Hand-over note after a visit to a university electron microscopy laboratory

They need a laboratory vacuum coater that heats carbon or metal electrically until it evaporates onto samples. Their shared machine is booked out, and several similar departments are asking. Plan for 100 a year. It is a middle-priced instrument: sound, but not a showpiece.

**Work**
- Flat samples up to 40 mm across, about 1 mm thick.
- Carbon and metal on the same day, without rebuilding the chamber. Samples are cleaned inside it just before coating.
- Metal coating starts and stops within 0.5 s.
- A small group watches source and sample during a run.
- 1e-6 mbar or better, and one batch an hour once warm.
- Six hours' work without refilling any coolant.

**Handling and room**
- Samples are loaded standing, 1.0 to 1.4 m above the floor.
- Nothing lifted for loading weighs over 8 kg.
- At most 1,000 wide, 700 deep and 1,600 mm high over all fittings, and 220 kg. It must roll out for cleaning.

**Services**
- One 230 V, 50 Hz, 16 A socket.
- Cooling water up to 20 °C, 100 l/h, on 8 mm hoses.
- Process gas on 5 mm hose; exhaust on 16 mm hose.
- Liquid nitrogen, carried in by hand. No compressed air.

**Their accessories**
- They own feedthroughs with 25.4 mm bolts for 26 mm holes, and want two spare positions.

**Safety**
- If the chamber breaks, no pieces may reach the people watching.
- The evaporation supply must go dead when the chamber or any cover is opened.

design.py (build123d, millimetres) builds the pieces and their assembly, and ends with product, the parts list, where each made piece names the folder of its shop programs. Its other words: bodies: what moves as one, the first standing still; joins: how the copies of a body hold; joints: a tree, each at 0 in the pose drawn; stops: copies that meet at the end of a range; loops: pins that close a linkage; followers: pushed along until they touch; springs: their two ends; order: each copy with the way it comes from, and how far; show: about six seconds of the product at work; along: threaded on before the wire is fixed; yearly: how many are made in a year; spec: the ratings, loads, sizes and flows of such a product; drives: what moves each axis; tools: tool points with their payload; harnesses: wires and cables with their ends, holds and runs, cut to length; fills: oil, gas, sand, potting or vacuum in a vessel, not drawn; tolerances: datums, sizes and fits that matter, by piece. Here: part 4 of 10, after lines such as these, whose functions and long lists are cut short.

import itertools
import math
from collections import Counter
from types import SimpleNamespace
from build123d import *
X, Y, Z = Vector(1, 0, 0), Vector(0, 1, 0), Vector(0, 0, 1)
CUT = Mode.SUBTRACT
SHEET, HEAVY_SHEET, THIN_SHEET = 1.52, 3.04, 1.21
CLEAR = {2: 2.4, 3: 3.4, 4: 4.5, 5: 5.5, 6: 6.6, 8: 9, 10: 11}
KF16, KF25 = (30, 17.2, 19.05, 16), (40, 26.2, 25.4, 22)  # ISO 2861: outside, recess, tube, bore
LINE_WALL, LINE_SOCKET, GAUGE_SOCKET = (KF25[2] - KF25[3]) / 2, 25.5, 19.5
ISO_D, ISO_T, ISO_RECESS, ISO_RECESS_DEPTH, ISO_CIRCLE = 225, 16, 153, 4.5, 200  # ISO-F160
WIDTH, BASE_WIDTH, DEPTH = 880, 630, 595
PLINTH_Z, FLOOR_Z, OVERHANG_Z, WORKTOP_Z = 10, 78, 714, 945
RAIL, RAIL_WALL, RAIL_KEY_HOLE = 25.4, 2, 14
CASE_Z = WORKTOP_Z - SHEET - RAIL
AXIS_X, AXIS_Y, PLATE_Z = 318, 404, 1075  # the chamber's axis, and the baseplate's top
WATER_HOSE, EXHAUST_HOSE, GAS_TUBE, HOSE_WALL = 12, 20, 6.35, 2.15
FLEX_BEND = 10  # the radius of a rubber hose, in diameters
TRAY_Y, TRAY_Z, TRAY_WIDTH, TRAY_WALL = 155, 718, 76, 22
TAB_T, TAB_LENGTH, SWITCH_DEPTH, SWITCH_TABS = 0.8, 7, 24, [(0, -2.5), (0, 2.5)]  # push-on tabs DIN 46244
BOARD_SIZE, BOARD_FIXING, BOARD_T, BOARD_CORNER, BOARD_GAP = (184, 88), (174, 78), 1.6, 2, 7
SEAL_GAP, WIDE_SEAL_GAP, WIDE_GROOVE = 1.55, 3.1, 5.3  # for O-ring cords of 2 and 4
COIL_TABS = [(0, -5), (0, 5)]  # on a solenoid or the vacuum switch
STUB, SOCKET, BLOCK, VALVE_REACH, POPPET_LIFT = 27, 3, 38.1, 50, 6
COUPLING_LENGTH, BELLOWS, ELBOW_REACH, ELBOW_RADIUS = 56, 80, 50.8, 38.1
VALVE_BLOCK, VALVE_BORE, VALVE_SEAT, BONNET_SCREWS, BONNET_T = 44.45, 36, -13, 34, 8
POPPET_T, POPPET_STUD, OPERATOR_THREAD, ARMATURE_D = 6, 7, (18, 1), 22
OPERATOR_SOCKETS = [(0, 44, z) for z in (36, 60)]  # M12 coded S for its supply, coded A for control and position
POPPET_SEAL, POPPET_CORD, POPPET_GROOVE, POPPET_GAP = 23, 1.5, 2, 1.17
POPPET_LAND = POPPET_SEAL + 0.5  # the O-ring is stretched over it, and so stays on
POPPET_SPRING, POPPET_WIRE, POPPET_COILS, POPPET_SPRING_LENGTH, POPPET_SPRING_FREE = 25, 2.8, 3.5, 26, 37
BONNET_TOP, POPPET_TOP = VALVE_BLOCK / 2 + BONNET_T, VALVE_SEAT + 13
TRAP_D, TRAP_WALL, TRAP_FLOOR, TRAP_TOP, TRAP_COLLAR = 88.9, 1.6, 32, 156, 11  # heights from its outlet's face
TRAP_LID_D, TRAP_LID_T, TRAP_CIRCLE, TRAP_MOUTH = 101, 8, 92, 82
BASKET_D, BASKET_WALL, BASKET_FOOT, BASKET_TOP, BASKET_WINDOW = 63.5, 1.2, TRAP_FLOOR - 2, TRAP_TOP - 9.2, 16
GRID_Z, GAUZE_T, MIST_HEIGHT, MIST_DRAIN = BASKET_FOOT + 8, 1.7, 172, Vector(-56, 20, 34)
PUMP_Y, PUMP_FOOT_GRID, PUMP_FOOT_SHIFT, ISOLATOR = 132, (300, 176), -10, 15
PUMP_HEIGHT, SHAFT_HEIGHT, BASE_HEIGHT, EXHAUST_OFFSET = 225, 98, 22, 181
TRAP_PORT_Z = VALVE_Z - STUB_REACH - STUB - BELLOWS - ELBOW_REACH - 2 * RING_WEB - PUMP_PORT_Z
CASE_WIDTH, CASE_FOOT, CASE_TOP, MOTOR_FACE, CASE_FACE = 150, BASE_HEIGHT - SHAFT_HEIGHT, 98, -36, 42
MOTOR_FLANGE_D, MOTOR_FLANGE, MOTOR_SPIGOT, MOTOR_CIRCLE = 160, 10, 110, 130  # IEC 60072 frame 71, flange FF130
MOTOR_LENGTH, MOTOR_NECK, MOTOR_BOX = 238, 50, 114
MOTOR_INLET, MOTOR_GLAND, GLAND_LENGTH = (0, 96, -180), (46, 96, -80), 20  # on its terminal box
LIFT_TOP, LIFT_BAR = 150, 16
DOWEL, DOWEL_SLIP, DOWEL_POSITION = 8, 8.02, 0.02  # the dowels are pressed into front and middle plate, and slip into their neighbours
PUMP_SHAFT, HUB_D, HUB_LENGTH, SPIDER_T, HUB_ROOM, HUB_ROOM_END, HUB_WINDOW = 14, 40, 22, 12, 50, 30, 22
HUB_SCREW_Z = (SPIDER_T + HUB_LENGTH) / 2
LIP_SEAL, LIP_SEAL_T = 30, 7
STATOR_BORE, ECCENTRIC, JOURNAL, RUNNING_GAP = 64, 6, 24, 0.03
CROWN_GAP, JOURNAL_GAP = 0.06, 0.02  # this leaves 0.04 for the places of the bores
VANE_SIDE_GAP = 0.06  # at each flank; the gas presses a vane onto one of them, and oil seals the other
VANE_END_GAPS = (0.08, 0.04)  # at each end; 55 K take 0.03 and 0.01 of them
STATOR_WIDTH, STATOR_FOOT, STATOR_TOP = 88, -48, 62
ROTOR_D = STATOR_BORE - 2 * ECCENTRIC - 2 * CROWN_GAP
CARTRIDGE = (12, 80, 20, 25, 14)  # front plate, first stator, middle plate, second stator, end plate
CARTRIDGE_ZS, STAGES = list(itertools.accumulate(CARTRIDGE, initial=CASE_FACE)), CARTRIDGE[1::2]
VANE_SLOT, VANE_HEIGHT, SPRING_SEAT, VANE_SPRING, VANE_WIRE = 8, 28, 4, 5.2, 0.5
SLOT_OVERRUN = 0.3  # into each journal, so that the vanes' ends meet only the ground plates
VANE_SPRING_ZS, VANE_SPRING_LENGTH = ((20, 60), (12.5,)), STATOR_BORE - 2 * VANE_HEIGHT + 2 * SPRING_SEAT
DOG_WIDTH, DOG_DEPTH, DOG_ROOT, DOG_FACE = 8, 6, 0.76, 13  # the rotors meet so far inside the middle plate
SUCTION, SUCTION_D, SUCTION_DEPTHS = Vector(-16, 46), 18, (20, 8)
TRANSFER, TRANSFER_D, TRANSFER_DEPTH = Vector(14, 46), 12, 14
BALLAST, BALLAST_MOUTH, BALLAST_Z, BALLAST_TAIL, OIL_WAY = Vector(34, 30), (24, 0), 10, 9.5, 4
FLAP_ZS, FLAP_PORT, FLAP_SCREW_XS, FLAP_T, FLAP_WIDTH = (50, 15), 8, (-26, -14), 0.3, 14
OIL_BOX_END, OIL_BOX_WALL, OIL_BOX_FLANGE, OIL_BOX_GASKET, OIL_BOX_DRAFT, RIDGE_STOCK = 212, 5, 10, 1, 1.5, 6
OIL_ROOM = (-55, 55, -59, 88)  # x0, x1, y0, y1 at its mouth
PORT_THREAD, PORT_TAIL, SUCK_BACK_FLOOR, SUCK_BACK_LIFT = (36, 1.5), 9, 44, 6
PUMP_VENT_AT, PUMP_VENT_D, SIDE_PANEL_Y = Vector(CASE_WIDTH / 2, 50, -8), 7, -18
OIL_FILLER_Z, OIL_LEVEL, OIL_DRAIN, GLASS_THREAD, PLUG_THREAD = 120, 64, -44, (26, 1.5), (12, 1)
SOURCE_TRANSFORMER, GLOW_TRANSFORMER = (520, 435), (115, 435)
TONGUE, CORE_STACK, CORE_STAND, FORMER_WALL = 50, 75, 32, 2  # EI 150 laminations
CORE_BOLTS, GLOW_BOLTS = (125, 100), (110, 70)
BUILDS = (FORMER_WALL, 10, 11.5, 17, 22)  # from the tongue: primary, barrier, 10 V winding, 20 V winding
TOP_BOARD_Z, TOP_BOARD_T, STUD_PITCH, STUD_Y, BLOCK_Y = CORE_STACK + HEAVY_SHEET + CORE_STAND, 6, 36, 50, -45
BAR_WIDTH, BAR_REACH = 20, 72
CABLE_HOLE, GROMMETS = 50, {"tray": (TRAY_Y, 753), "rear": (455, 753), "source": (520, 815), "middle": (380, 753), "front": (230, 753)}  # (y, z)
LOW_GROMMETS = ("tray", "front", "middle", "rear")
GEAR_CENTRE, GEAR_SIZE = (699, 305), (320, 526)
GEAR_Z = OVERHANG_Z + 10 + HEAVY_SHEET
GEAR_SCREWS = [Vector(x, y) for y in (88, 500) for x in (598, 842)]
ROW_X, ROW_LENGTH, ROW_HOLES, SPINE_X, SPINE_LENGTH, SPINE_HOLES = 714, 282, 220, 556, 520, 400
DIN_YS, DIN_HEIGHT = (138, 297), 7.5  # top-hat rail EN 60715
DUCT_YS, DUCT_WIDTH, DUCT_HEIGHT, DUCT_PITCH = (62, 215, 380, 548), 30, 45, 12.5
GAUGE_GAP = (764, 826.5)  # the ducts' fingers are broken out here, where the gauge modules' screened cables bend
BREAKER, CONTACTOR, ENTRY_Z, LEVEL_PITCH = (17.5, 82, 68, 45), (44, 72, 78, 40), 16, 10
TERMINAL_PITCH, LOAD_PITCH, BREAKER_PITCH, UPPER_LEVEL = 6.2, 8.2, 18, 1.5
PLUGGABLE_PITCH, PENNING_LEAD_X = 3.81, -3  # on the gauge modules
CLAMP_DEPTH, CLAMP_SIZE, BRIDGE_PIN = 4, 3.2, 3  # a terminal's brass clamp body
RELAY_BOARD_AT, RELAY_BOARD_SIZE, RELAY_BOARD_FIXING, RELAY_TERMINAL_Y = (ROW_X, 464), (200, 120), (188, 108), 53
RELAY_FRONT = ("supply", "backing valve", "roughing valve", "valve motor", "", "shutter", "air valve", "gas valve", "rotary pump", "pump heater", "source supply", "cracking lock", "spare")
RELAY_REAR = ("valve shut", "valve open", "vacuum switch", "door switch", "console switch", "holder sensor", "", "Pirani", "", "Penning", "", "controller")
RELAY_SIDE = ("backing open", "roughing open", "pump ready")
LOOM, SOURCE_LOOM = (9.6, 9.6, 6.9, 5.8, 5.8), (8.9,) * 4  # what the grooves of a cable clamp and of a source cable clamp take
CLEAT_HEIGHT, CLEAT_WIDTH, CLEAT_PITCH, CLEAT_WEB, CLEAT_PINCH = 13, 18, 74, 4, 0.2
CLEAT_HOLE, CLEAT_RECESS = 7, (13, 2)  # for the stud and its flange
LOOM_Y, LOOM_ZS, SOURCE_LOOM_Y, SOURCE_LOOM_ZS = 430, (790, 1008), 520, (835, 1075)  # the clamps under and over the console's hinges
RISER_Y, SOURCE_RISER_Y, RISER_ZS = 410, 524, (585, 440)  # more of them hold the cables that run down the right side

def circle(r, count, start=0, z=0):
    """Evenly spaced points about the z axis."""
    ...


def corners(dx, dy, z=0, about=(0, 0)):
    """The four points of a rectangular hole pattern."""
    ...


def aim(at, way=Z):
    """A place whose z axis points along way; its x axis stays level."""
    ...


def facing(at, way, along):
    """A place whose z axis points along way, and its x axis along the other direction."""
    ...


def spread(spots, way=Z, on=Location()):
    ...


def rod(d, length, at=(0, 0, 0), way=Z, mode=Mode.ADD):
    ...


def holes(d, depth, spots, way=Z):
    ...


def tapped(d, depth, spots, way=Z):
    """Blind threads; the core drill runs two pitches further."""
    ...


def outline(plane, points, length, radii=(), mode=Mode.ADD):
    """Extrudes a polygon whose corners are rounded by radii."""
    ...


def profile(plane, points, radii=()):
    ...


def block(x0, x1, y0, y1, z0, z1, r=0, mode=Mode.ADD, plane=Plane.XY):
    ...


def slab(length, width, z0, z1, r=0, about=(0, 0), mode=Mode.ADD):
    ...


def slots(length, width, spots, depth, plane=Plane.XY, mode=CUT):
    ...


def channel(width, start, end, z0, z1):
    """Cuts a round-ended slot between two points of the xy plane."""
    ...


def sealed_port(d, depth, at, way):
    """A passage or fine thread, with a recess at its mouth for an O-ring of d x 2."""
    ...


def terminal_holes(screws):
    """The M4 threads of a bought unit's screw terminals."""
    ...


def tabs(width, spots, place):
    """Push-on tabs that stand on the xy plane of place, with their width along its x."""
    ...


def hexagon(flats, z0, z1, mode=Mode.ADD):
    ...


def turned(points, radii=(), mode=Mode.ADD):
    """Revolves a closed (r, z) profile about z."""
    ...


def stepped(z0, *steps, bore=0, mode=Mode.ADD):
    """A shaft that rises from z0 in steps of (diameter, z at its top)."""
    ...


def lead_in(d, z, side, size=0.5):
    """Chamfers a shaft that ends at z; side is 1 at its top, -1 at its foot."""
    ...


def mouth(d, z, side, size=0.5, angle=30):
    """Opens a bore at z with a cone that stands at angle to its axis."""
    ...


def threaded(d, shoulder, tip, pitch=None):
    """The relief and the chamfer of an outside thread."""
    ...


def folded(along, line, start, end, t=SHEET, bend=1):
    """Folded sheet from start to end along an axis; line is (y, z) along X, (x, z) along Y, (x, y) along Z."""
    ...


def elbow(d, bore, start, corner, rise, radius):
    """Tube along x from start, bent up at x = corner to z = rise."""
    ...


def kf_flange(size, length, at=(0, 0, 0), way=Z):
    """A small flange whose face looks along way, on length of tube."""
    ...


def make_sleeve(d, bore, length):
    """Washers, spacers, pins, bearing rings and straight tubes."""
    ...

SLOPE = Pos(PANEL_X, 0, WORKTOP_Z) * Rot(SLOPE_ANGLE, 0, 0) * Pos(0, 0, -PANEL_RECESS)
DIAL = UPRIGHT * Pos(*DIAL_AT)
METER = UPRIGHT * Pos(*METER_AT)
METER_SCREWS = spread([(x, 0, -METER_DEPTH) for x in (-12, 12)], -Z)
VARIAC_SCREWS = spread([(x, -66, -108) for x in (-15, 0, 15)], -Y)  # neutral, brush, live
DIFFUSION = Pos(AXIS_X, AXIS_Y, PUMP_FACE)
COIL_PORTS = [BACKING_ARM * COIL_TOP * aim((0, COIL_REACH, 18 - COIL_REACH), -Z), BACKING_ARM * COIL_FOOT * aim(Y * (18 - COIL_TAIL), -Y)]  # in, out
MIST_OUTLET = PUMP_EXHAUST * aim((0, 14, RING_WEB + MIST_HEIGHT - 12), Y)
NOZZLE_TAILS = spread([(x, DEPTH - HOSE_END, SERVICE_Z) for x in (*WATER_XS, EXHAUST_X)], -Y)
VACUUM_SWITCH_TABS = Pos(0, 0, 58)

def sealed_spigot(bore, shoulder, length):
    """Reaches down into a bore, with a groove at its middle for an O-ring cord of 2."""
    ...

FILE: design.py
def make_poppet():
    with BuildPart() as piece:
        stepped(VALVE_SEAT, (31, VALVE_SEAT + POPPET_T), (POPPET_SPRING - 2 * POPPET_WIRE - 0.6, POPPET_TOP))
        lead_in(POPPET_SPRING - 2 * POPPET_WIRE - 0.6, POPPET_TOP, 1, 1)
        stepped(VALVE_SEAT, (POPPET_LAND + 2 * POPPET_GROOVE, VALVE_SEAT + POPPET_GAP), bore=POPPET_LAND, mode=CUT)
        tapped(5, POPPET_STUD + 1, [Z * POPPET_TOP], -Z)
    return piece.part


def make_poppet_spring():
    return make_sleeve(POPPET_SPRING, POPPET_SPRING - 2 * POPPET_WIRE, POPPET_SPRING_LENGTH)


def make_valve_solenoid():
    """A coil on a sealed core tube, with a box for its pull-in circuit and its position switch."""
    with BuildPart() as piece:
        stepped(-10, (OPERATOR_THREAD[0], 0), (27, 8), (58, 75))
        fillet(piece.edges().sort_by(Axis.Z)[-1], 5)
        hexagon(27, 0, 8)
        block(-15, 15, 25, OPERATOR_SOCKETS[0][1], 25, 70, 2)
        for spot in OPERATOR_SOCKETS:
            rod(12, 9, spot, Y)
            rod(9, 9, spot, Y, CUT)
        stepped(-10, (10.2, 11), (ARMATURE_D + 0.4, 42 + POPPET_LIFT), mode=CUT)
    return piece.part


def make_valve_plunger():
    with BuildPart() as piece:
        stepped(-POPPET_STUD, (5, 0), (10, BONNET_TOP + 12 - POPPET_TOP), (ARMATURE_D, BONNET_TOP + 42 - POPPET_TOP))
    return piece.part


def admit_coil(way):
    """The side of an admit valve's coil that looks along way."""
    return facing(way * 15 + Z * 37, way, Z)


def make_admit_valve(port_d, way, mains=False):
    """Screw-in solenoid valve; its side port is a sintered filter or a hose tail. Its coil has tabs, or for mains a moulded lead."""
    with BuildPart() as piece:
        stepped(-7.5, (12, 0), (20, 22))
        hexagon(22, 0, 8)
        slab(30, 30, 22, 52, 4)
        rod(port_d, 26, (0, 0, 15), X)
        rod(3, 20, (0, 0, -7.5), mode=CUT)
        if mains:
            rod(10, TAB_LENGTH, admit_coil(way).position, way)
        else:
            tabs(6.3, COIL_TABS, admit_coil(way))
    return piece.part


def make_vacuum_switch():
    with BuildPart() as piece:
        stepped(-7.5, (12, 0), (20, 14), (36, 34), (28, VACUUM_SWITCH_TABS.position.Z))
        tabs(6.3, COIL_TABS, VACUUM_SWITCH_TABS)
        hexagon(22, 0, 8)
        rod(4, 20, (0, 0, -7.5), mode=CUT)
    return piece.part


def make_gauge(size, d, length):
    with BuildPart() as piece:
        kf_flange(size, 24, way=-Z)
        turned([(0, 24), (d / 2, 24), (d / 2, length), (6, length), (6, length + 10), (0, length + 10)], [0, 2, 3])
    return piece.part


def make_flexible_coupling():
    folds = [step for z in range(15, COUPLING_LENGTH - 15, 4) for step in ((KF25[2], z), (33, z + 2))]
    with BuildPart() as piece:
        stepped(12, *folds, (KF25[2], COUPLING_LENGTH - 12), bore=KF25[3])
        kf_flange(KF25, 12, way=-Z)
        kf_flange(KF25, 12, (0, 0, COUPLING_LENGTH))
    return piece.part


def make_bellows():
    """Welded in straight: two let the chamber manifold meet its ports, one takes the rotary pump's shaking."""
    folds = [step for z in range(9, BELLOWS - 9, 4) for step in ((KF25[2], z), (33, z + 2))]
    with BuildPart() as piece:
        stepped(0, *folds, (KF25[2], BELLOWS), bore=KF25[3])
    return piece.part


def make_foreline_elbow():
    with BuildPart() as piece:
        elbow(KF25[2], KF25[3], 0, ELBOW_REACH, ELBOW_REACH, ELBOW_RADIUS)
    return piece.part


def make_trap_base():
    with BuildPart() as piece:
        stepped(STUB - SOCKET, (TRAP_D, BASKET_FOOT), (TRAP_D - 2 * TRAP_WALL - 0.4, TRAP_FLOOR))
        stepped(STUB - SOCKET, (LINE_SOCKET, STUB), (KF25[3], BASKET_FOOT), (BASKET_D + 0.5, TRAP_FLOOR), mode=CUT)
    return piece.part


def make_trap_body():
    with BuildPart() as piece:
        stepped(BASKET_FOOT, (TRAP_D, TRAP_TOP - TRAP_COLLAR), bore=TRAP_D - 2 * TRAP_WALL)
        rod(LINE_SOCKET, TRAP_D, Z * TRAP_PORT_Z, Y, CUT)
    return piece.part


def make_trap_collar():
    with BuildPart() as piece:
        stepped(TRAP_TOP - TRAP_COLLAR - 1.5, (TRAP_D - 2 * TRAP_WALL - 0.4, TRAP_TOP - TRAP_COLLAR), (TRAP_LID_D, TRAP_TOP), bore=TRAP_MOUTH)
        mouth(TRAP_MOUTH, TRAP_TOP, 1, 0.7)
        tapped(4, 7, circle(TRAP_CIRCLE / 2, 4, 45, TRAP_TOP), -Z)
    return piece.part


def make_trap_lid():
    with BuildPart() as piece:
        rod(TRAP_LID_D, TRAP_LID_T, Z * TRAP_TOP)
        lead_in(TRAP_LID_D, TRAP_TOP + TRAP_LID_T, 1, 0.8)
        sealed_spigot(TRAP_MOUTH, TRAP_TOP, TRAP_TOP - BASKET_TOP - 0.2)
        holes(CLEAR[4], TRAP_LID_T, circle(TRAP_CIRCLE / 2, 4, 45, TRAP_TOP))
    return piece.part


def make_trap_basket():
    """Gas rises round it, enters by its windows, and sinks through 0.23 l of alumina beads; the mesh under them keeps their dust from the pump."""
    with BuildPart() as piece:
        stepped(BASKET_FOOT, (BASKET_D, BASKET_TOP), bore=BASKET_D - 2 * BASKET_WALL)
        for way in circle(1, 4):
            rod(BASKET_WINDOW, BASKET_D, Z * (BASKET_TOP - BASKET_WINDOW), way, CUT)
    return piece.part


def make_basket_filter():
    with BuildPart() as piece:
        rod(BASKET_D - 2 * BASKET_WALL - 0.1, GAUZE_T)
        for row in range(-4, 5):
            slots(round(2 * math.sqrt(26**2 - (5.5 * row) ** 2)), 3, [(0, 5.5 * row)], GAUZE_T)
    return piece.part


def make_mist_filter():
    with BuildPart() as piece:
        outline(Plane.XZ.offset(-36), [(-42, 24), (42, 24), (50, 86), (42, 148), (-42, 148), (-50, 86)], 72, [6, 6, 0, 6, 6])
        slab(110, 84, 80, 92, 6)
        for x in (-27, -9, 9, 27):
            slab(3, 80, 36, 136, about=(x, 0))
        kf_flange(KF25, 24, way=-Z)
        rod(4, 18, MIST_DRAIN, X)
        rod(22, MIST_HEIGHT - 148, Z * 148)  # a hose elbow on its outlet
        rod(16, 28, Z * (MIST_HEIGHT - 12), Y)
        stepped(20, (KF25[3], 30), (66, 142), (14, MIST_HEIGHT - 4), mode=CUT)
        rod(12, 28, Z * (MIST_HEIGHT - 12), Y, CUT)
    return piece.part


def make_hose(d, nozzle, port, reaches, *between):
    """From a nozzle's tail, its origin, to a port; it runs straight out of each for its reach."""
    first, last = ((end * Pos(0, 0, reach)).position for end, reach in zip((nozzle, port), reaches))
    with BuildPart() as piece:
        with BuildLine():
            FilletPolyline(*(Vector(spot) - nozzle.position for spot in (nozzle.position, first, *between, last, port.position)), radius=FLEX_BEND * d)
        with BuildSketch(Plane.XZ):
            Circle(d / 2)
            Circle(d / 2 - HOSE_WALL, mode=CUT)
        sweep()
    return piece.part


def make_water_feed_hose():
    return make_hose(WATER_HOSE, NOZZLE_TAILS[0], COIL_PORTS[0], (148, 40))


def make_water_return_hose():
    return make_hose(WATER_HOSE, NOZZLE_TAILS[1], COIL_PORTS[1], (250, 42))


def make_exhaust_hose():
    return make_hose(EXHAUST_HOSE, NOZZLE_TAILS[2], MIST_OUTLET, (190, 190))


# ---------------------------------------------------------------- rotary vane pump

PUMP_BASE = Pos(AXIS_X, PUMP_Y, FLOOR_Z + ISOLATOR)
ROTARY = PUMP_BASE * aim(Z * SHAFT_HEIGHT, X)
LAYERS = [ROTARY * Pos(0, 0, z) for z in CARTRIDGE_ZS]
STATORS = LAYERS[1:4:2]
VANES = [stator * Pos(0, -ECCENTRIC) * Rot(0, 0, turn) * Pos(0, STATOR_BORE / 2) for stator in STATORS for turn in (0, 180)]  # at their tips
VANE_SPRINGS = [VANES[2 * stage] * aim((0, SPRING_SEAT - VANE_HEIGHT, z), -Y) for stage in (0, 1) for z in VANE_SPRING_ZS[stage]]
FLAPS = [stator * Pos(0, STATOR_TOP, z) * Rot(-90, 0, 0) for stator, z in zip(STATORS, FLAP_ZS)]
HUBS = [ROTARY, ROTARY * Rot(180, 0, 0)]  # on the rotor, on the motor
SUCK_BACK = ROTARY * aim(Y * SUCK_BACK_FLOOR, Y)
PORT_BOSSES = spread([(0, CASE_TOP, z) for z in (0, EXHAUST_OFFSET)], Y, ROTARY)
BALLAST_VALVE = ROTARY * aim((BALLAST.X, CASE_TOP, BALLAST_Z), Y)
OIL_PLUGS = [ROTARY * aim((0, CASE_TOP, OIL_FILLER_Z), Y), ROTARY * Pos(0, OIL_DRAIN, OIL_BOX_END)]
SIGHT_GLASS = ROTARY * Pos(0, OIL_LEVEL, OIL_BOX_END)
IN_RECESS = Pos(0, 0, -SEAL_GAP / 2)
CASE_MIDDLE = Vector(0, CASE_FOOT + CASE_TOP, MOTOR_FACE + CASE_FACE) / 2
SIDE_PANELS = [aim((side * CASE_WIDTH / 2, SIDE_PANEL_Y, CASE_MIDDLE.Z), side * X) for side in (-1, 1)]
PUMP_VENT = aim(PUMP_VENT_AT, X)
SIDE_PANEL_SCREWS = circle(40, 2)
CARTRIDGE_SCREWS = corners(STATOR_WIDTH - 18, STATOR_TOP - STATOR_FOOT - 18, about=(0, (STATOR_TOP + STATOR_FOOT) / 2))
CARTRIDGE_DOWELS = [Vector(side * 36, -24) for side in (-1, 1)]
OIL_BOX_FINS = [CASE_MIDDLE.Y + 17.5 * row for row in (-3, -2, -1, 1, 2, 3)]
OIL_BOX_SCREWS = [Vector(side * (CASE_WIDTH / 2 - 7), CASE_MIDDLE.Y + 70 * row) for side in (-1, 1) for row in (-1, 0, 1)]
CASE_SCREWS = corners(32, 72, about=(CASE_MIDDLE.Z, 0))  # along and across the shaft


def make_pump_base():
    edge, web = PUMP_FOOT_GRID[1] / 2 + 13, 64
    with BuildPart() as piece:
        line = [(-edge, 0), (-web, 0), (-web, BASE_HEIGHT - HEAVY_SHEET), (web, BASE_HEIGHT - HEAVY_SHEET), (web, 0), (edge, 0)]
        folded("X", line, *(PUMP_FOOT_SHIFT + side * (PUMP_FOOT_GRID[0] / 2 + 20) for side in (-1, 1)), HEAVY_SHEET)
        for side in (-1, 1):  # cut back between the feet
            slab(PUMP_FOOT_GRID[0] - 40, 36, 0, HEAVY_SHEET, 8, (PUMP_FOOT_SHIFT, side * edge), CUT)
        holes(CLEAR[6], HEAVY_SHEET, corners(*PUMP_FOOT_GRID, about=(PUMP_FOOT_SHIFT, 0)))
        holes(CLEAR[8], BASE_HEIGHT, CASE_SCREWS)
        slab(MOTOR_FLANGE + 6, 60, 0, BASE_HEIGHT, 3, (MOTOR_FACE - MOTOR_FLANGE / 2, 0), CUT)  # room for the motor's flange
    return piece.part


def make_isolator():
    with BuildPart() as piece:
        stepped(-8, (6, 0), (25, ISOLATOR))
        rod(6, 9, (0, 0, ISOLATOR), -Z, CUT)
    return piece.part


def make_pump_housing():
    """Carries motor, cartridge and oil box, and holds the coupling, the shaft seal and the suck-back valve."""
    face = Z * CASE_FACE
    with BuildPart() as piece:
        block(-CASE_WIDTH / 2, CASE_WIDTH / 2, CASE_FOOT, CASE_TOP, MOTOR_FACE, CASE_FACE, 6)
        stepped(MOTOR_FACE, (MOTOR_SPIGOT, MOTOR_FACE + 4), (HUB_ROOM, HUB_ROOM_END), (PUMP_SHAFT + 6, CASE_FACE - LIP_SEAL_T), (LIP_SEAL, CASE_FACE), mode=CUT)
        sealed_port(PORT_THREAD[0], PORT_TAIL + 2, Y * CASE_TOP, -Y)  # M36x1.5
        rod(PORT_THREAD[0] - PORT_THREAD[1], CASE_TOP, Y * SUCK_BACK_FLOOR, Y, CUT)
        rod(6, 13, Y * SUCK_BACK_FLOOR, -Y, CUT)
        sealed_port(PLUG_THREAD[0], 11, PUMP_VENT_AT, -X)  # M12x1
        rod(PLUG_THREAD[0] - PLUG_THREAD[1], 14, PUMP_VENT_AT, -X, CUT)
        rod(PUMP_VENT_D, CASE_WIDTH / 2, PUMP_VENT_AT, -X, CUT)
        sealed_port(SUCTION_D, CASE_FACE, SUCTION + face, -Z)
        sealed_port(OIL_WAY, CASE_FACE - BALLAST_Z, BALLAST + face, -Z)
        sealed_port(PLUG_THREAD[0], 11, (BALLAST.X, CASE_TOP, BALLAST_Z), -Y)  # M12x1
        rod(PLUG_THREAD[0] - PLUG_THREAD[1], CASE_TOP, BALLAST + Vector(0, -3, BALLAST_Z), Y, CUT)
        holes(DOWEL_SLIP, 9, [spot + face for spot in CARTRIDGE_DOWELS], -Z)
        tapped(8, 21, [spot + face for spot in CARTRIDGE_SCREWS], -Z)
        tapped(5, 12, [spot + face for spot in OIL_BOX_SCREWS], -Z)
        tapped(8, 17, circle(MOTOR_CIRCLE / 2, 4, 45, MOTOR_FACE))
        tapped(8, 16, [(spot.Y, CASE_FOOT, spot.X) for spot in CASE_SCREWS], Y)
        for side in map(Plane, SIDE_PANELS):
            rod(HUB_WINDOW, CASE_WIDTH, Z * HUB_SCREW_Z, side.z_dir, CUT)
            tapped(4, 10, [side.from_local_coords(spot) for spot in SIDE_PANEL_SCREWS], -side.z_dir)
    return piece.part


def make_pump_side_panel():
    """Guards the coupling."""
    with BuildPart() as piece:
        slab(100, CASE_FACE - MOTOR_FACE - 2, 0, SHEET, 3)
        holes(CLEAR[4], SHEET, SIDE_PANEL_SCREWS)
    return piece.part


def make_pump_motor():
    with BuildPart() as piece:
        turned([(0, -MOTOR_LENGTH), (74, -MOTOR_LENGTH), (74, 55 - MOTOR_LENGTH), (62, 55 - MOTOR_LENGTH), (62, -MOTOR_NECK), (50, -MOTOR_NECK), (50, 0), (0, 0)], [0, 12])
        with Locations((0, 0, -MOTOR_LENGTH / 2)), PolarLocations(65, 24, 7.5):
            Box(10, 3, MOTOR_LENGTH - 2 * MOTOR_NECK)
        rod(MOTOR_FLANGE_D, MOTOR_FLANGE, way=-Z)
        rod(MOTOR_SPIGOT - 0.04, 3.5)
        block(-46, 46, 40, MOTOR_BOX, -180, -MOTOR_NECK - 4, 8)
        for d, high in ((20, 5), (17, GLAND_LENGTH - 4), (12, GLAND_LENGTH)):
            rod(d, high, MOTOR_GLAND, X)
        slab(25.5, 17.5, MOTOR_INLET[2], MOTOR_INLET[2] + 17, 2, MOTOR_INLET, CUT)  # IEC 60320 C14
        for x, y in ((-7, -2), (7, -2), (0, 2)):
            slab(2, 4, MOTOR_INLET[2] + 2, MOTOR_INLET[2] + 17, about=(MOTOR_INLET[0] + x, MOTOR_INLET[1] + y))
        for row in range(-5, 6):  # the fan's grille
            slots(round(2 * math.sqrt(58**2 - (10 * row) ** 2)), 6, [(0, 10 * row)], 4, Plane.XY.offset(-MOTOR_LENGTH))
        rod(PUMP_SHAFT + 0.1, 70, Z * 3.5, -Z, CUT)
        holes(10, MOTOR_FLANGE, circle(MOTOR_CIRCLE / 2, 4, 45), -Z)
    return piece.part


def make_lifting_bracket():
    """A bow for a hand or hook, over the pump's centre of mass."""
    screws = circle(MOTOR_CIRCLE / 2, 4, 45)[:2]
    outer, inner, foot = screws[0].X + 11, screws[0].X - 11, screws[0].Y - 11
    half = [(inner, LIFT_TOP - LIFT_BAR), (inner, foot), (outer, foot), (outer, LIFT_TOP)]
    with BuildPart() as piece:
        outline(Plane.XY, half + [(-x, y) for x, y in half[::-1]], HEAVY_SHEET, [16, 10, 10, 32, 32, 10, 10, 16])
        holes(CLEAR[8], HEAVY_SHEET, screws)
    return piece.part


def shaft_flat(z0, z1):
    block(-PUMP_SHAFT, 1 - PUMP_SHAFT / 2, -PUMP_SHAFT, PUMP_SHAFT, z0, z1, mode=CUT)


def make_pump_motor_shaft():
    with BuildPart() as piece:
        stepped(MOTOR_FACE - 66.5, (PUMP_SHAFT, -SPIDER_T / 2))
        shaft_flat(-SPIDER_T / 2 - HUB_LENGTH, 0)
    return piece.part


def coupling_jaws(z0, z1, angles, mode=Mode.ADD):
    for angle in angles:
        revolve(profile(Plane.XZ.rotated((0, 0, angle - 17)), [(10, z0), (HUB_D / 2, z0), (HUB_D / 2, z1), (10, z1)]), Axis.Z, 34, mode=mode)


def make_coupling_hub():
    with BuildPart() as piece:
        stepped(SPIDER_T / 2, (HUB_D, SPIDER_T / 2 + HUB_LENGTH), bore=PUMP_SHAFT + 0.02)
        coupling_jaws(1 - SPIDER_T / 2, SPIDER_T / 2, range(30, 360, 120))
        holes(5, HUB_D, [Z * HUB_SCREW_Z], -X)
    return piece.part


def make_coupling_spider():
    with BuildPart() as piece:
        stepped(-SPIDER_T / 2, (HUB_D - 1, SPIDER_T / 2), bore=PUMP_SHAFT + 1)
        coupling_jaws(-SPIDER_T / 2, SPIDER_T / 2, range(30, 360, 60), CUT)
    return piece.part


def make_lip_seal():
    r, rim = PUMP_SHAFT / 2, LIP_SEAL / 2
    with BuildPart() as piece:
        turned([(r + 0.8, 0), (rim + 0.15, 0), (rim + 0.15, LIP_SEAL_T), (rim - 1.2, LIP_SEAL_T), (rim - 1.2, 2), (r + 2.2, 2), (r + 1.8, 6), (r + 0.6, 6), (r - 0.3, 5)])
    return piece.part


def cartridge_layer(length, dowel_hole):
    """Outline, screw and dowel holes of the plates and stators, whose ground faces seal under oil."""
    block(-STATOR_WIDTH / 2, STATOR_WIDTH / 2, STATOR_FOOT, STATOR_TOP, 0, length, 8)
    holes(CLEAR[8], length, CARTRIDGE_SCREWS)
    holes(dowel_hole, length, CARTRIDGE_DOWELS)


def bearing_layer(length, dowel_hole):
    """A plate with a plain bearing, which draws its oil from the box."""
    cartridge_layer(length, dowel_hole)
    rod(JOURNAL, length, mode=CUT)
    rod(OIL_WAY, STATOR_WIDTH, Z * length / 2, X, CUT)


def make_front_plate():
    with BuildPart() as piece:
        bearing_layer(CARTRIDGE[0], DOWEL)
        holes(SUCTION_D, CARTRIDGE[0], [SUCTION])
        holes(OIL_WAY, CARTRIDGE[0], [BALLAST])
    return piece.part


def make_middle_plate():
    """Its slot leads the gas from the first stage to the second."""
    with BuildPart() as piece:
        bearing_layer(CARTRIDGE[2], DOWEL)
        channel(TRANSFER_D, TRANSFER, SUCTION, 0, CARTRIDGE[2])
        holes(OIL_WAY, CARTRIDGE[2], [BALLAST])
    return piece.part


def make_end_plate():
    with BuildPart() as piece:
        bearing_layer(CARTRIDGE[4], DOWEL_SLIP)
    return piece.part


def make_stator(stage):
    """The rotor seals at the top of the bore, between the suction pocket and the port under the flap."""
    length = STAGES[stage]
    with BuildPart() as piece:
        cartridge_layer(length, DOWEL_SLIP)
        rod(STATOR_BORE, length, -Y * ECCENTRIC, mode=CUT)
        channel(SUCTION_D - 2, SUCTION, (SUCTION.X, 0), 0, SUCTION_DEPTHS[stage])
        rod(FLAP_PORT, STATOR_TOP, (TRANSFER.X, 0, FLAP_ZS[stage]), Y, CUT)
        tapped(4, 7.5, [(x, STATOR_TOP, FLAP_ZS[stage]) for x in FLAP_SCREW_XS], -Y)
        if stage:
            channel(OIL_WAY, BALLAST, BALLAST_MOUTH, 0, 2)  # ballast air enters where the gas is compressed
        else:
            channel(TRANSFER_D, TRANSFER, (TRANSFER.X, 0), length - TRANSFER_DEPTH, length)
            holes(CLEAR[8], length, [BALLAST])
    return piece.part


def rotor_drum(stage, start, end):
    """A drum between two journals, slotted right through for its pair of vanes."""
    journal = JOURNAL - 2 * JOURNAL_GAP
    stepped(start, (journal, RUNNING_GAP), (ROTOR_D, STAGES[stage] - RUNNING_GAP), (journal, end))
    lead_in(journal, start, -1)
    lead_in(journal, end, 1)
    slab(VANE_SLOT, STATOR_BORE, -SLOT_OVERRUN, STAGES[stage] + SLOT_OVERRUN, mode=CUT)


def dog_cut(y0, y1, z0, z1):
    """Runs along x across a journal's end, with round roots."""
    block(y0, y1, z0, z1, -JOURNAL, JOURNAL, DOG_ROOT, CUT, Plane.YZ)


def make_first_rotor():
    nose, end = SPIDER_T / 2 - CARTRIDGE_ZS[1], STAGES[0] + DOG_FACE
    with BuildPart() as piece:
        rotor_drum(0, 0.5 - CARTRIDGE[0], end)
        stepped(nose, (PUMP_SHAFT, -1))
        lead_in(PUMP_SHAFT, nose, -1, 0.8)
        shaft_flat(nose, nose + HUB_LENGTH - 2)
        dog_cut(-DOG_WIDTH / 2, DOG_WIDTH / 2, end - DOG_DEPTH, end + DOG_DEPTH)
    return piece.part


def make_second_rotor():
    """Its tongue lies in the slot at the first rotor's end."""
    shoulder = DOG_FACE - CARTRIDGE[2] + 0.8
    with BuildPart() as piece:
        rotor_drum(1, shoulder - DOG_DEPTH, STAGES[1] + CARTRIDGE[4] - 0.5)
        for side in (-1, 1):
            dog_cut(*sorted((side * (DOG_WIDTH - 0.1) / 2, side * JOURNAL)), shoulder - 2 * DOG_DEPTH, shoulder)
    return piece.part


def make_vane(stage):
    half, gap = VANE_SLOT / 2 - VANE_SIDE_GAP, VANE_END_GAPS[stage]
    with BuildPart() as piece:
        block(-half, half, -VANE_HEIGHT, -half, gap, STAGES[stage] - gap)
        rod(2 * half, STAGES[stage] - 2 * gap, (0, -half, gap))
        holes(VANE_SPRING + 0.3, SPRING_SEAT, [(0, -VANE_HEIGHT, z) for z in VANE_SPRING_ZS[stage]], Y)
    return piece.part


def make_vane_spring():
    return make_sleeve(VANE_SPRING, VANE_SPRING - 2 * VANE_WIRE, VANE_SPRING_LENGTH)


def make_exhaust_flap():
    """On the first stage it only opens while the inlet pressure is high."""
    with BuildPart() as piece:
        block(FLAP_SCREW_XS[0] - 7, TRANSFER.X + 7, -FLAP_WIDTH / 2, FLAP_WIDTH / 2, 0, FLAP_T, 4)
        holes(CLEAR[4], FLAP_T, [(x, 0) for x in FLAP_SCREW_XS])
    return piece.part


def make_flap_stop():
    with BuildPart() as piece:
        folded("Y", [(FLAP_SCREW_XS[0] - 7, 0), (FLAP_SCREW_XS[1] + 9, 0), (TRANSFER.X + 7, 3)], -FLAP_WIDTH / 2, FLAP_WIDTH / 2)
        holes(CLEAR[4], SHEET, [(x, 0) for x in FLAP_SCREW_XS])
    return piece.part


def oil_room(grown, z):
    """The outline of the oil box's mouth, so much larger all round."""
    x0, x1, y0, y1 = (size + side * grown for size, side in zip(OIL_ROOM, (-1, 1, -1, 1)))
    return profile(Plane.XY.offset(z), [(x0, y0), (x1, y0), (x1, y1), (x0, y1)], [10 + grown] * 4)


def oil_box_core(start):
    with BuildPart(mode=Mode.PRIVATE) as room:
        extrude(oil_room(0, start), OIL_BOX_END - 8 - start, taper=OIL_BOX_DRAFT)
        fillet(room.edges().group_by(Axis.Z)[-1], 3)
    return room.part

def oil_box_casting(stock=0):
    """Drawn from its mouth; stock lies on the mouth, the end, and the ridge that carries the ports."""
    start, back, end = CASE_FACE + OIL_BOX_GASKET - stock, CASE_FACE + OIL_BOX_GASKET + OIL_BOX_FLANGE, OIL_BOX_END + stock
    half, top = CASE_WIDTH / 2, CASE_TOP + RIDGE_STOCK - 0.5

    def drawn(x, y0, y1, r, z, taper):
        extrude(profile(Plane.XY.offset(back), [(-x, y0), (x, y0), (x, y1), (-x, y1)], [r] * 4), z - back, taper=taper)

    with BuildPart(mode=Mode.PRIVATE) as piece:
        drawn(half - 0.5, CASE_FOOT + 4, top, 6, start, -OIL_BOX_DRAFT)
        extrude(oil_room(OIL_BOX_WALL, back), end - back, taper=OIL_BOX_DRAFT)
        drawn(32, 60, top, 6, end, OIL_BOX_DRAFT)
        fillet([root for root in piece.edges(Select.NEW) if root.length > 100], 2.5)
        for y in OIL_BOX_FINS:
            loft([profile(Plane.XY.offset(z), [(-x, y - t), (x, y - t), (x, y + t), (-x, y + t)]) for z, x, t in ((back, half - 2, 4), (OIL_BOX_END - 30, half - 10, 1.7))])
            fillet([root for root in piece.edges(Select.NEW) if root.center().Z > back + 1], 2.5)
        add(oil_box_core(start), mode=CUT)
    return piece.part


def make_oil_box():
    with BuildPart() as piece:
        add(oil_box_casting())
        split(bisect_by=Plane.XZ.offset(-CASE_TOP))
        sealed_port(PORT_THREAD[0], 20, (0, CASE_TOP, EXHAUST_OFFSET), -Y)  # M36x1.5
        sealed_port(PLUG_THREAD[0], 20, (0, CASE_TOP, OIL_FILLER_Z), -Y)  # M12x1
        sealed_port(PLUG_THREAD[0], 10, (0, OIL_DRAIN, OIL_BOX_END), -Z)
        sealed_port(GLASS_THREAD[0], 10, (0, OIL_LEVEL, OIL_BOX_END), -Z)  # M26x1.5
        holes(CLEAR[5], OIL_BOX_FLANGE + 1, [spot + Z * (CASE_FACE + OIL_BOX_GASKET) for spot in OIL_BOX_SCREWS])
    return piece.part


def make_oil_box_gasket():
    with BuildPart() as piece:
        block(1 - CASE_WIDTH / 2, CASE_WIDTH / 2 - 1, CASE_FOOT + 5, CASE_TOP - 1, 0, OIL_BOX_GASKET, 6)
        extrude(oil_room(0, 0), OIL_BOX_GASKET, mode=CUT)
        holes(CLEAR[5], OIL_BOX_GASKET, OIL_BOX_SCREWS)
    return piece.part


def make_port_boss():
    """A KF25 stub is welded into it; its lower end is the suck-back valve's seat."""
    top = PUMP_HEIGHT - SHAFT_HEIGHT - CASE_TOP - STUB + SOCKET
    with BuildPart() as piece:
        stepped(-PORT_TAIL, (PORT_THREAD[0], 0), (50, top), bore=KF25[3])
        threaded(PORT_THREAD[0], 0, -PORT_TAIL, PORT_THREAD[1])
        rod(LINE_SOCKET, SOCKET, Z * top, -Z, CUT)
        slab(60, 46, -PORT_TAIL, top, mode=Mode.INTERSECT)  # spanner flats
    return piece.part


def make_suck_back_disc():
    """Lies open by its weight, 1.4 mbar. When the motor loses its supply the vent valve lets air in beneath it through 3 mm: 17 mbar
    throw it onto its seat, and with the stators at atmosphere no oil is drawn in."""
    top = CASE_TOP - PORT_TAIL - SUCK_BACK_LIFT - SUCK_BACK_FLOOR
    with BuildPart() as piece:
        stepped(-12, (5.8, 0), (9, top - 2), (28, top))
        lead_in(5.8, -12, -1)
    return piece.part


def make_screw_in(thread, flats, window=0):
    """Plugs, sight glasses and small valves, whose hexagon presses an O-ring."""
    with BuildPart() as piece:
        stepped(-8, (thread, 0), (thread + 8, 1.5))
        hexagon(flats, 1.5, 6)
        if window:
            rod(window, 2, Z * 6, -Z, CUT)
    return piece.part


def make_ballast_valve():
    """Its hose tail draws the oil back from the mist filter."""
    with BuildPart() as piece:
        add(make_screw_in(PLUG_THREAD[0], 17))
        stepped(6, (12, 13), (16, 20))
        rod(4, 18, Z * BALLAST_TAIL, Y)
    return piece.part


# ---------------------------------------------------------------- transformers and switchgear

CORE = Pos(*SOURCE_TRANSFORMER, FLOOR_Z + CORE_STAND + HEAVY_SHEET)
COIL = CORE * aim((0, 0, CORE_STACK / 2), Y)
GLOW_SUPPLY = Pos(*GLOW_TRANSFORMER, FLOOR_Z)
WINDOW = 1.5 * TONGUE
WINDING_LENGTH = WINDOW - 6
TOP_BOARD = CORE * Pos(0, 0, TOP_BOARD_Z + TOP_BOARD_T)
STUDS = [Vector(k * STUD_PITCH, STUD_Y) for k in (-1, 0, 1)]  # common, 10 V, 30 V
LINK_BAR = TOP_BOARD * Pos(STUDS[0] + Z * 6.8)
BAR_END = LINK_BAR * Pos(0, BAR_REACH, HEAVY_SHEET)
SUPPLY_LUGS = [*(TOP_BOARD * Location(Plane(spot + Z * 8.8, Y, -Z)) for spot in STUDS[1:]), *(BAR_END * Location(Plane(Z * z, way, -Z)) for z, way in ((2, -X), (4, X)))]
BLOCK_SCREWS, BLOCK_PINS = ([Vector(side * x, BLOCK_Y) for side in (-1, 1)] for x in (17, 5))
FRAME_STUD = Vector(1.5 * TONGUE - 9.5, 0)
CORE_EARTH = CORE * Pos(FRAME_STUD + Z * CORE_STACK)
STACK_EARTH = DIFFUSION * facing((0, ISO_CIRCLE / 2, -ISO_T), -Z, Y)
CURRENT_SENSOR = LINK_BAR * Pos(0, 32, 0)
SENSOR_SCREWS = spread([(x, 0, 32) for x in (-8, 8)])
GLOW_SCREWS = spread([(45, y, 40) for y in (-30, -18, -6)], X)  # live, neutral, earth
GLOW_COVER, GLOW_COVER_HOLES, GLOW_COVER_T = GLOW_SCREWS[1], [Vector(x, 14) for x in (-10, 10)], 8
GLOW_COVER_SCREWS = spread(GLOW_COVER_HOLES, on=GLOW_COVER)
TERMINAL_SCREWS = [place * screw for place, screws in ((METER, METER_SCREWS), (DIAL, VARIAC_SCREWS), (CURRENT_SENSOR, SENSOR_SCREWS), (GLOW_SUPPLY, GLOW_SCREWS)) for screw in screws]


def on_rail(rail, first, pitch=0, count=1):
    return [Pos(first + k * pitch, DIN_YS[rail], GEAR_Z + DIN_HEIGHT) for k in range(count)]


TERMINALS = on_rail(0, 579, TERMINAL_PITCH, 6)
EARTH_TERMINALS, NEUTRAL_TERMINALS = TERMINALS[:2], TERMINALS[2:]
BREAKERS = on_rail(0, 641, BREAKER_PITCH, 4)
CONTACTORS = on_rail(0, ROW_X + DUCT_PITCH, 45, 3)
LOADS = ("pump", "heater", "backing", "source", "roughing", "glow", "mains", "meter")
LOAD_TERMINALS = on_rail(1, 585.2, LOAD_PITCH, 6) + on_rail(0, 617.3, LOAD_PITCH, 2)
GLOW_FUSE_AT, SUPPLY_AT, BATTERY_AT, PIRANI_AT, PENNING_AT = (on_rail(1, x)[0] for x in (634.4, 662, 722, 776.5, 817))
END_STOPS = on_rail(0, 843.5) + on_rail(1, 577, 268, 2)


def make_core_e():
    with BuildPart() as piece:
        block(-1.5 * TONGUE, 1.5 * TONGUE, -WINDOW / 2 - TONGUE / 2, WINDOW / 2, 0, CORE_STACK)
        for side in (-1, 1):
            slab(TONGUE / 2, WINDOW, 0, CORE_STACK, about=(side * 0.75 * TONGUE, 0), mode=CUT)
        holes(7, CORE_STACK, corners(*CORE_BOLTS)[:2])
    return piece.part


def make_core_i():
    with BuildPart() as piece:
        block(-1.5 * TONGUE, 1.5 * TONGUE, WINDOW / 2, WINDOW / 2 + TONGUE / 2, 0, CORE_STACK)
        holes(7, CORE_STACK, corners(*CORE_BOLTS)[2:])
    return piece.part


def make_core_frame():
    """One above and one below the stack tie E and I together."""
    with BuildPart() as piece:
        slab(3 * TONGUE, WINDOW + TONGUE, 0, HEAVY_SHEET, 3)
        slab(2 * TONGUE, WINDOW + 1, 0, HEAVY_SHEET, 1.5, mode=CUT)
        holes(CLEAR[6], HEAVY_SHEET, corners(*CORE_BOLTS))
        holes(6, HEAVY_SHEET, [FRAME_STUD])
    return piece.part


def make_core_spacer():
    return make_sleeve(15, CLEAR[6], CORE_STAND)


def round_tongue(build, length, mode=Mode.ADD):
    """The outline that lies build outside the core's tongue."""
    slab(TONGUE + 2 * build, CORE_STACK + 2 * build, -length / 2, length / 2, build, mode=mode)


def make_coil_former():
    length = WINDOW - 0.4
    with BuildPart() as piece:
        round_tongue(FORMER_WALL, length)
        slab(TONGUE + 0.2, CORE_STACK + 0.2, -length / 2, length / 2, mode=CUT)
    return piece.part


def make_winding(layer, length=WINDING_LENGTH):
    with BuildPart() as piece:
        round_tongue(BUILDS[layer + 1], length)
        round_tongue(BUILDS[layer], length, CUT)
    return piece.part


def make_winding_barrier():
    return make_winding(1, WINDOW - 0.4)


def make_terminal_board():
    with BuildPart() as piece:
        slab(3 * TONGUE, WINDOW + TONGUE, -TOP_BOARD_T, 0, 3)
        holes(CLEAR[6], TOP_BOARD_T, corners(*CORE_BOLTS), -Z)
        holes(8.2, TOP_BOARD_T, STUDS, -Z)
        holes(3, TOP_BOARD_T, BLOCK_PINS, -Z)
        holes(4, TOP_BOARD_T, BLOCK_SCREWS, -Z)  # M4
    return piece.part


def make_primary_block():
    """Two-pole barrier block, fed from below."""
    with BuildPart() as piece:
        slab(44, 18, 0, 4, 2)
        slab(22, 18, 4, 16)
        for spot in BLOCK_PINS:
            slab(8, 18, 9, 16, about=(spot.X, 0), mode=CUT)
        holes(3, 9, [(spot.X, 0) for spot in BLOCK_PINS])
        holes(4.5, 2, [(spot.X, 0) for spot in BLOCK_PINS])
        holes(CLEAR[4], 4, [(spot.X, 0) for spot in BLOCK_SCREWS])
    return piece.part


def make_primary_pin():
    """Its foot is riveted over in the block."""
    with BuildPart() as piece:
        stepped(0, (4.5, 2), (3, 9), (6.5, 12))
        slab(6.5, 1, 11, 12, mode=CUT)
    return piece.part


def make_link_bar():
    with BuildPart() as piece:
        slab(BAR_WIDTH, BAR_REACH + BAR_WIDTH, 0, HEAVY_SHEET, 3, (0, BAR_REACH / 2))
        holes(CLEAR[8], HEAVY_SHEET, [(0, 0), (0, BAR_REACH)])
    return piece.part


def make_current_transformer():
    """Two pressure screws in its window grip the bar."""
    with BuildPart() as piece:
        block(-22, 22, -26, 32, -14, 14, 6, plane=Plane.XZ)
        block(-11, 11, -14, 14, 0, 11, mode=CUT)
        for y in (-9, 9):
            rod(4, 9, (0, y, HEAVY_SHEET))
        terminal_holes(SENSOR_SCREWS)
    return piece.part


def make_glow_transformer():
    with BuildPart() as piece:
        slab(GLOW_BOLTS[0] + 18, GLOW_BOLTS[1] + 20, 0, 2, 4)
        slab(90, 88, 2, 105, 8)
        for x in (-25, 25):
            rod(16, 24, (x, 0, 105))
        holes(CLEAR[6], 2, corners(*GLOW_BOLTS))
        terminal_holes(GLOW_SCREWS + GLOW_COVER_SCREWS)
    return piece.part


def make_terminal_cover():
    """Keeps fingers and drips off the glow transformer's mains screws; the leads leave downward."""
    with BuildPart() as piece:
        block(-21, 21, -12, 20, 0, GLOW_COVER_T)
        block(-18, 18, -20, 7, 0, GLOW_COVER_T - 2.5, 3.5, CUT)
        holes(CLEAR[4], GLOW_COVER_T, GLOW_COVER_HOLES)
    return piece.part


SPINE = Pos(SPINE_X, GEAR_CENTRE[1], GEAR_Z) * Rot(0, 0, 90)
ROW_GAPS = [(side, *(x - ROW_X for x in GAUGE_GAP)) for side in (-1, 1)]
SPINE_GAPS = [  # toward each duct and each low grommet
    (side, y - GEAR_CENTRE[1] - half, y - GEAR_CENTRE[1] + half)
    for side, half, ys in ((-1, 18, DUCT_YS), (1, CABLE_HOLE / 2, [GROMMETS[name][0] for name in LOW_GROMMETS])) for y in ys
]
RAIL_SCREWS = [*(Vector(ROW_X + side * ROW_HOLES / 2, y) for y in DIN_YS + DUCT_YS for side in (-1, 1)), *(Vector(SPINE_X, GEAR_CENTRE[1] + side * SPINE_HOLES / 2) for side in (-1, 1))]
RELAY_BOARD_SCREWS = corners(*RELAY_BOARD_FIXING) + [Vector(-2 * DUCT_PITCH, -RELAY_TERMINAL_Y), Vector(0, 41), Vector(-29, 41)]
RELAY_BOARD = Pos(*RELAY_BOARD_AT, GEAR_Z + BOARD_GAP)
RELAY_TERMINALS = {name: ((k - 6) * DUCT_PITCH, side * RELAY_TERMINAL_Y) for side, names in ((-1, RELAY_FRONT), (1, RELAY_REAR)) for k, name in enumerate(names) if name}
RELAY_TERMINALS |= {name: (7 - RELAY_BOARD_SIZE[0] / 2, GROMMETS["rear"][0] - RELAY_BOARD_AT[1] + k * DUCT_PITCH) for k, name in enumerate(RELAY_SIDE, 1)}


def make_gear_plate():
    with BuildPart() as piece:
        slab(*GEAR_SIZE, -HEAVY_SHEET, 0, 5, GEAR_CENTRE)
        holes(CLEAR[4], HEAVY_SHEET, GEAR_SCREWS, -Z)
        holes(4, HEAVY_SHEET, RAIL_SCREWS, -Z)  # M4
        holes(3, HEAVY_SHEET, [spot + Vector(RELAY_BOARD_AT) for spot in RELAY_BOARD_SCREWS], -Z)  # M3
    return piece.part


def make_din_rail():
    hat = [(-17.5, 6.5), (-13.5, 6.5), (-13.5, 0), (13.5, 0), (13.5, 6.5), (17.5, 6.5)]
    with BuildPart() as piece:
        folded("X", hat, -ROW_LENGTH / 2, ROW_LENGTH / 2, 1)
        holes(CLEAR[4], 1, circle(ROW_HOLES / 2, 2))
    return piece.part


def make_cable_duct(length, fixing, gaps):
    """Its fingers are broken out at each gap, which is a side and two ends."""
    half = DUCT_WIDTH / 2
    wall = [(half, 0), (half, DUCT_HEIGHT - 3), (half - 0.6, DUCT_HEIGHT - 3), (half - 0.6, DUCT_HEIGHT - 1.5), (half, DUCT_HEIGHT - 1.5), (half, DUCT_HEIGHT), (half - 1.5, DUCT_HEIGHT), (half - 1.5, 1)]
    with BuildPart() as piece:
        outline(Plane.YZ.offset(-length / 2), wall + [(-y, z) for y, z in wall[::-1]], length)
        with Locations((0, 0, 7 + DUCT_HEIGHT / 2)), GridLocations(DUCT_PITCH, 1, 2 * int((length - 20) / 2 // DUCT_PITCH) + 1, 1):
            Box(6.5, DUCT_WIDTH, DUCT_HEIGHT, mode=CUT)
        for side, start, finish in gaps:
            block(start, finish, *sorted((0, side * half)), 7, DUCT_HEIGHT, mode=CUT)
        holes(CLEAR[4], 1, circle(fixing / 2, 2))
    return piece.part


def make_duct_cover(length):
    half = DUCT_WIDTH / 2
    lip = [(half, 0), (half, -1.5), (half - 0.5, -1.5), (half, -2.9), (half + 1, -2.9), (half + 1, 1.2)]
    with BuildPart() as piece:
        outline(Plane.YZ.offset(-length / 2), lip + [(-y, z) for y, z in lip[::-1]], length)
    return piece.part


def groove_ys(loom):
    span = sum(loom) + CLEAT_WEB * (len(loom) - 1)
    return [sum(loom[:k]) + CLEAT_WEB * k + (d - span) / 2 for k, d in enumerate(loom)]


def make_cable_clamp(loom=LOOM):
    """A comb that pinches each cable against the wall, x = 0."""
    half = CLEAT_WIDTH / 2
    with BuildPart() as piece:
        slab(CLEAT_HEIGHT, CLEAT_PITCH + 18, -half, half, about=(-CLEAT_HEIGHT / 2, 0))
        for y, d in zip(groove_ys(loom), loom):
            block(CLEAT_PINCH - d, 0, y - d / 2 - 0.2, y + d / 2 + 0.2, -half, half, mode=CUT)
        for d, depth in ((CLEAT_HOLE, CLEAT_HEIGHT), CLEAT_RECESS):
            holes(d, depth, circle(CLEAT_PITCH / 2, 2, 90), -X)
    return piece.part


def make_source_cable_clamp():
    return make_cable_clamp(SOURCE_LOOM)


def pole_xs(width):
    count = max(1, int(width // 14))
    return [(k - (count - 1) / 2) * width / count for k in range(count)]


def make_rail_unit(width, length, height, nose, entry=5, levels=(0,)):
    """A unit that clips on the top-hat rail: terminal shoulders each side of a nose."""
    half, shoulder = length / 2, 0.7 * height
    side = [(17.6, 0), (17.6, -1), (16.9, -1), (17.6, -4), (half, -4), (half, shoulder), (nose / 2, shoulder), (nose / 2, height)]
    with BuildPart() as piece:
        outline(Plane.YZ.offset(-width / 2), side + [(-y, z) for y, z in side[::-1]], width)
        for way in (Y, -Y) if levels else ():
            holes(min(6, width - 2), 4, [Vector(x, 0, shoulder) + way * (length + nose) / 4 for x in pole_xs(width)], -Z)
            holes(min(6.5, width - 2), entry, [Vector(x, 0, ENTRY_Z + level * LEVEL_PITCH) + way * half for x in pole_xs(width) for level in levels], -way)
    return piece.part


def make_gauge_module(size, *sockets):
    """Each socket for a pluggable terminal block is a side, a level and a number of poles."""
    with BuildPart() as piece:
        add(make_rail_unit(*size, levels=()))
        for side, level, poles in sockets:
            with Locations((0, side * size[1] / 2, ENTRY_Z + level * LEVEL_PITCH)):
                Box(poles * PLUGGABLE_PITCH + 1, 12, 8, mode=CUT)
    return piece.part


def make_terminal_bar(size, level=0, earthed=False):
    """The clamp body that joins a terminal's two sides; an earth bar has a foot that grips the rail."""
    reach, z = size[1] / 2 - CLAMP_DEPTH, ENTRY_Z + level * LEVEL_PITCH
    with BuildPart(mode=Mode.PRIVATE) as piece:
        slab(CLAMP_SIZE, 2 * reach, z - CLAMP_SIZE / 2, z + CLAMP_SIZE / 2)
        if earthed:
            slab(CLAMP_SIZE / 2, 34, 0, z)
    return piece.part


def make_terminal(size, levels=(0,), earthed=False, bridged=False):
    """The housing of a rail terminal; the lowest level is the one that is earthed."""
    with BuildPart() as piece:
        add(make_rail_unit(*size, entry=CLAMP_DEPTH, levels=levels))
        for level in levels:
            add(make_terminal_bar(size, level, earthed and level == levels[0]), mode=CUT)
        if bridged:
            rod(BRIDGE_PIN, size[2], Z * ENTRY_Z, mode=CUT)
    return piece.part


def make_comb(count, pitch, pin, reach):
    """A busbar whose pins point to -z."""
    with BuildPart() as piece:
        block(-pitch / 2 + 0.5, (count - 0.5) * pitch - 0.5, -pin / 2 - 1, pin / 2 + 1, 0, 3)
        for k in range(count):
            rod(pin, reach, (k * pitch, 0, 0), -Z)
    return piece.part


def make_busbar_sleeve():
    """Shuts the breakers' busbar in on all sides; its feed enters by the hole."""
    with BuildPart() as piece:
        block(-BREAKER_PITCH / 2 - 0.5, 3.5 * BREAKER_PITCH + 0.5, -5.5, 5.5, 0, 4.5)
        add(make_comb(4, BREAKER_PITCH, 6.5, 5), mode=CUT)
        holes(4, 4.5, [(BREAKER_PITCH / 2, 0)])
    return piece.part


def make_relay_board():
    with BuildPart() as piece:
        slab(*RELAY_BOARD_SIZE, 0, BOARD_T, BOARD_CORNER)
        holes(3.2, BOARD_T, RELAY_BOARD_SCREWS)
    return piece.part


# ---------------------------------------------------------------- what holds and earths the wiring

RIGHT_WALL, CHEEK = BASE_WIDTH - SHEET, WIDTH - SHEET
TRAY_BACK, RAIL_TOP = TRAY_Y + TRAY_WIDTH / 2, CASE_Z + RAIL
UNDER_FRAME = SLOPE * Pos(0, 0, -2 * HEAVY_SHEET)
CLEATS = [Pos(CHEEK, LOOM_Y, z) for z in LOOM_ZS] + [Pos(RIGHT_WALL, RISER_Y, z) * Rot(180, 0, 0) for z in RISER_ZS]
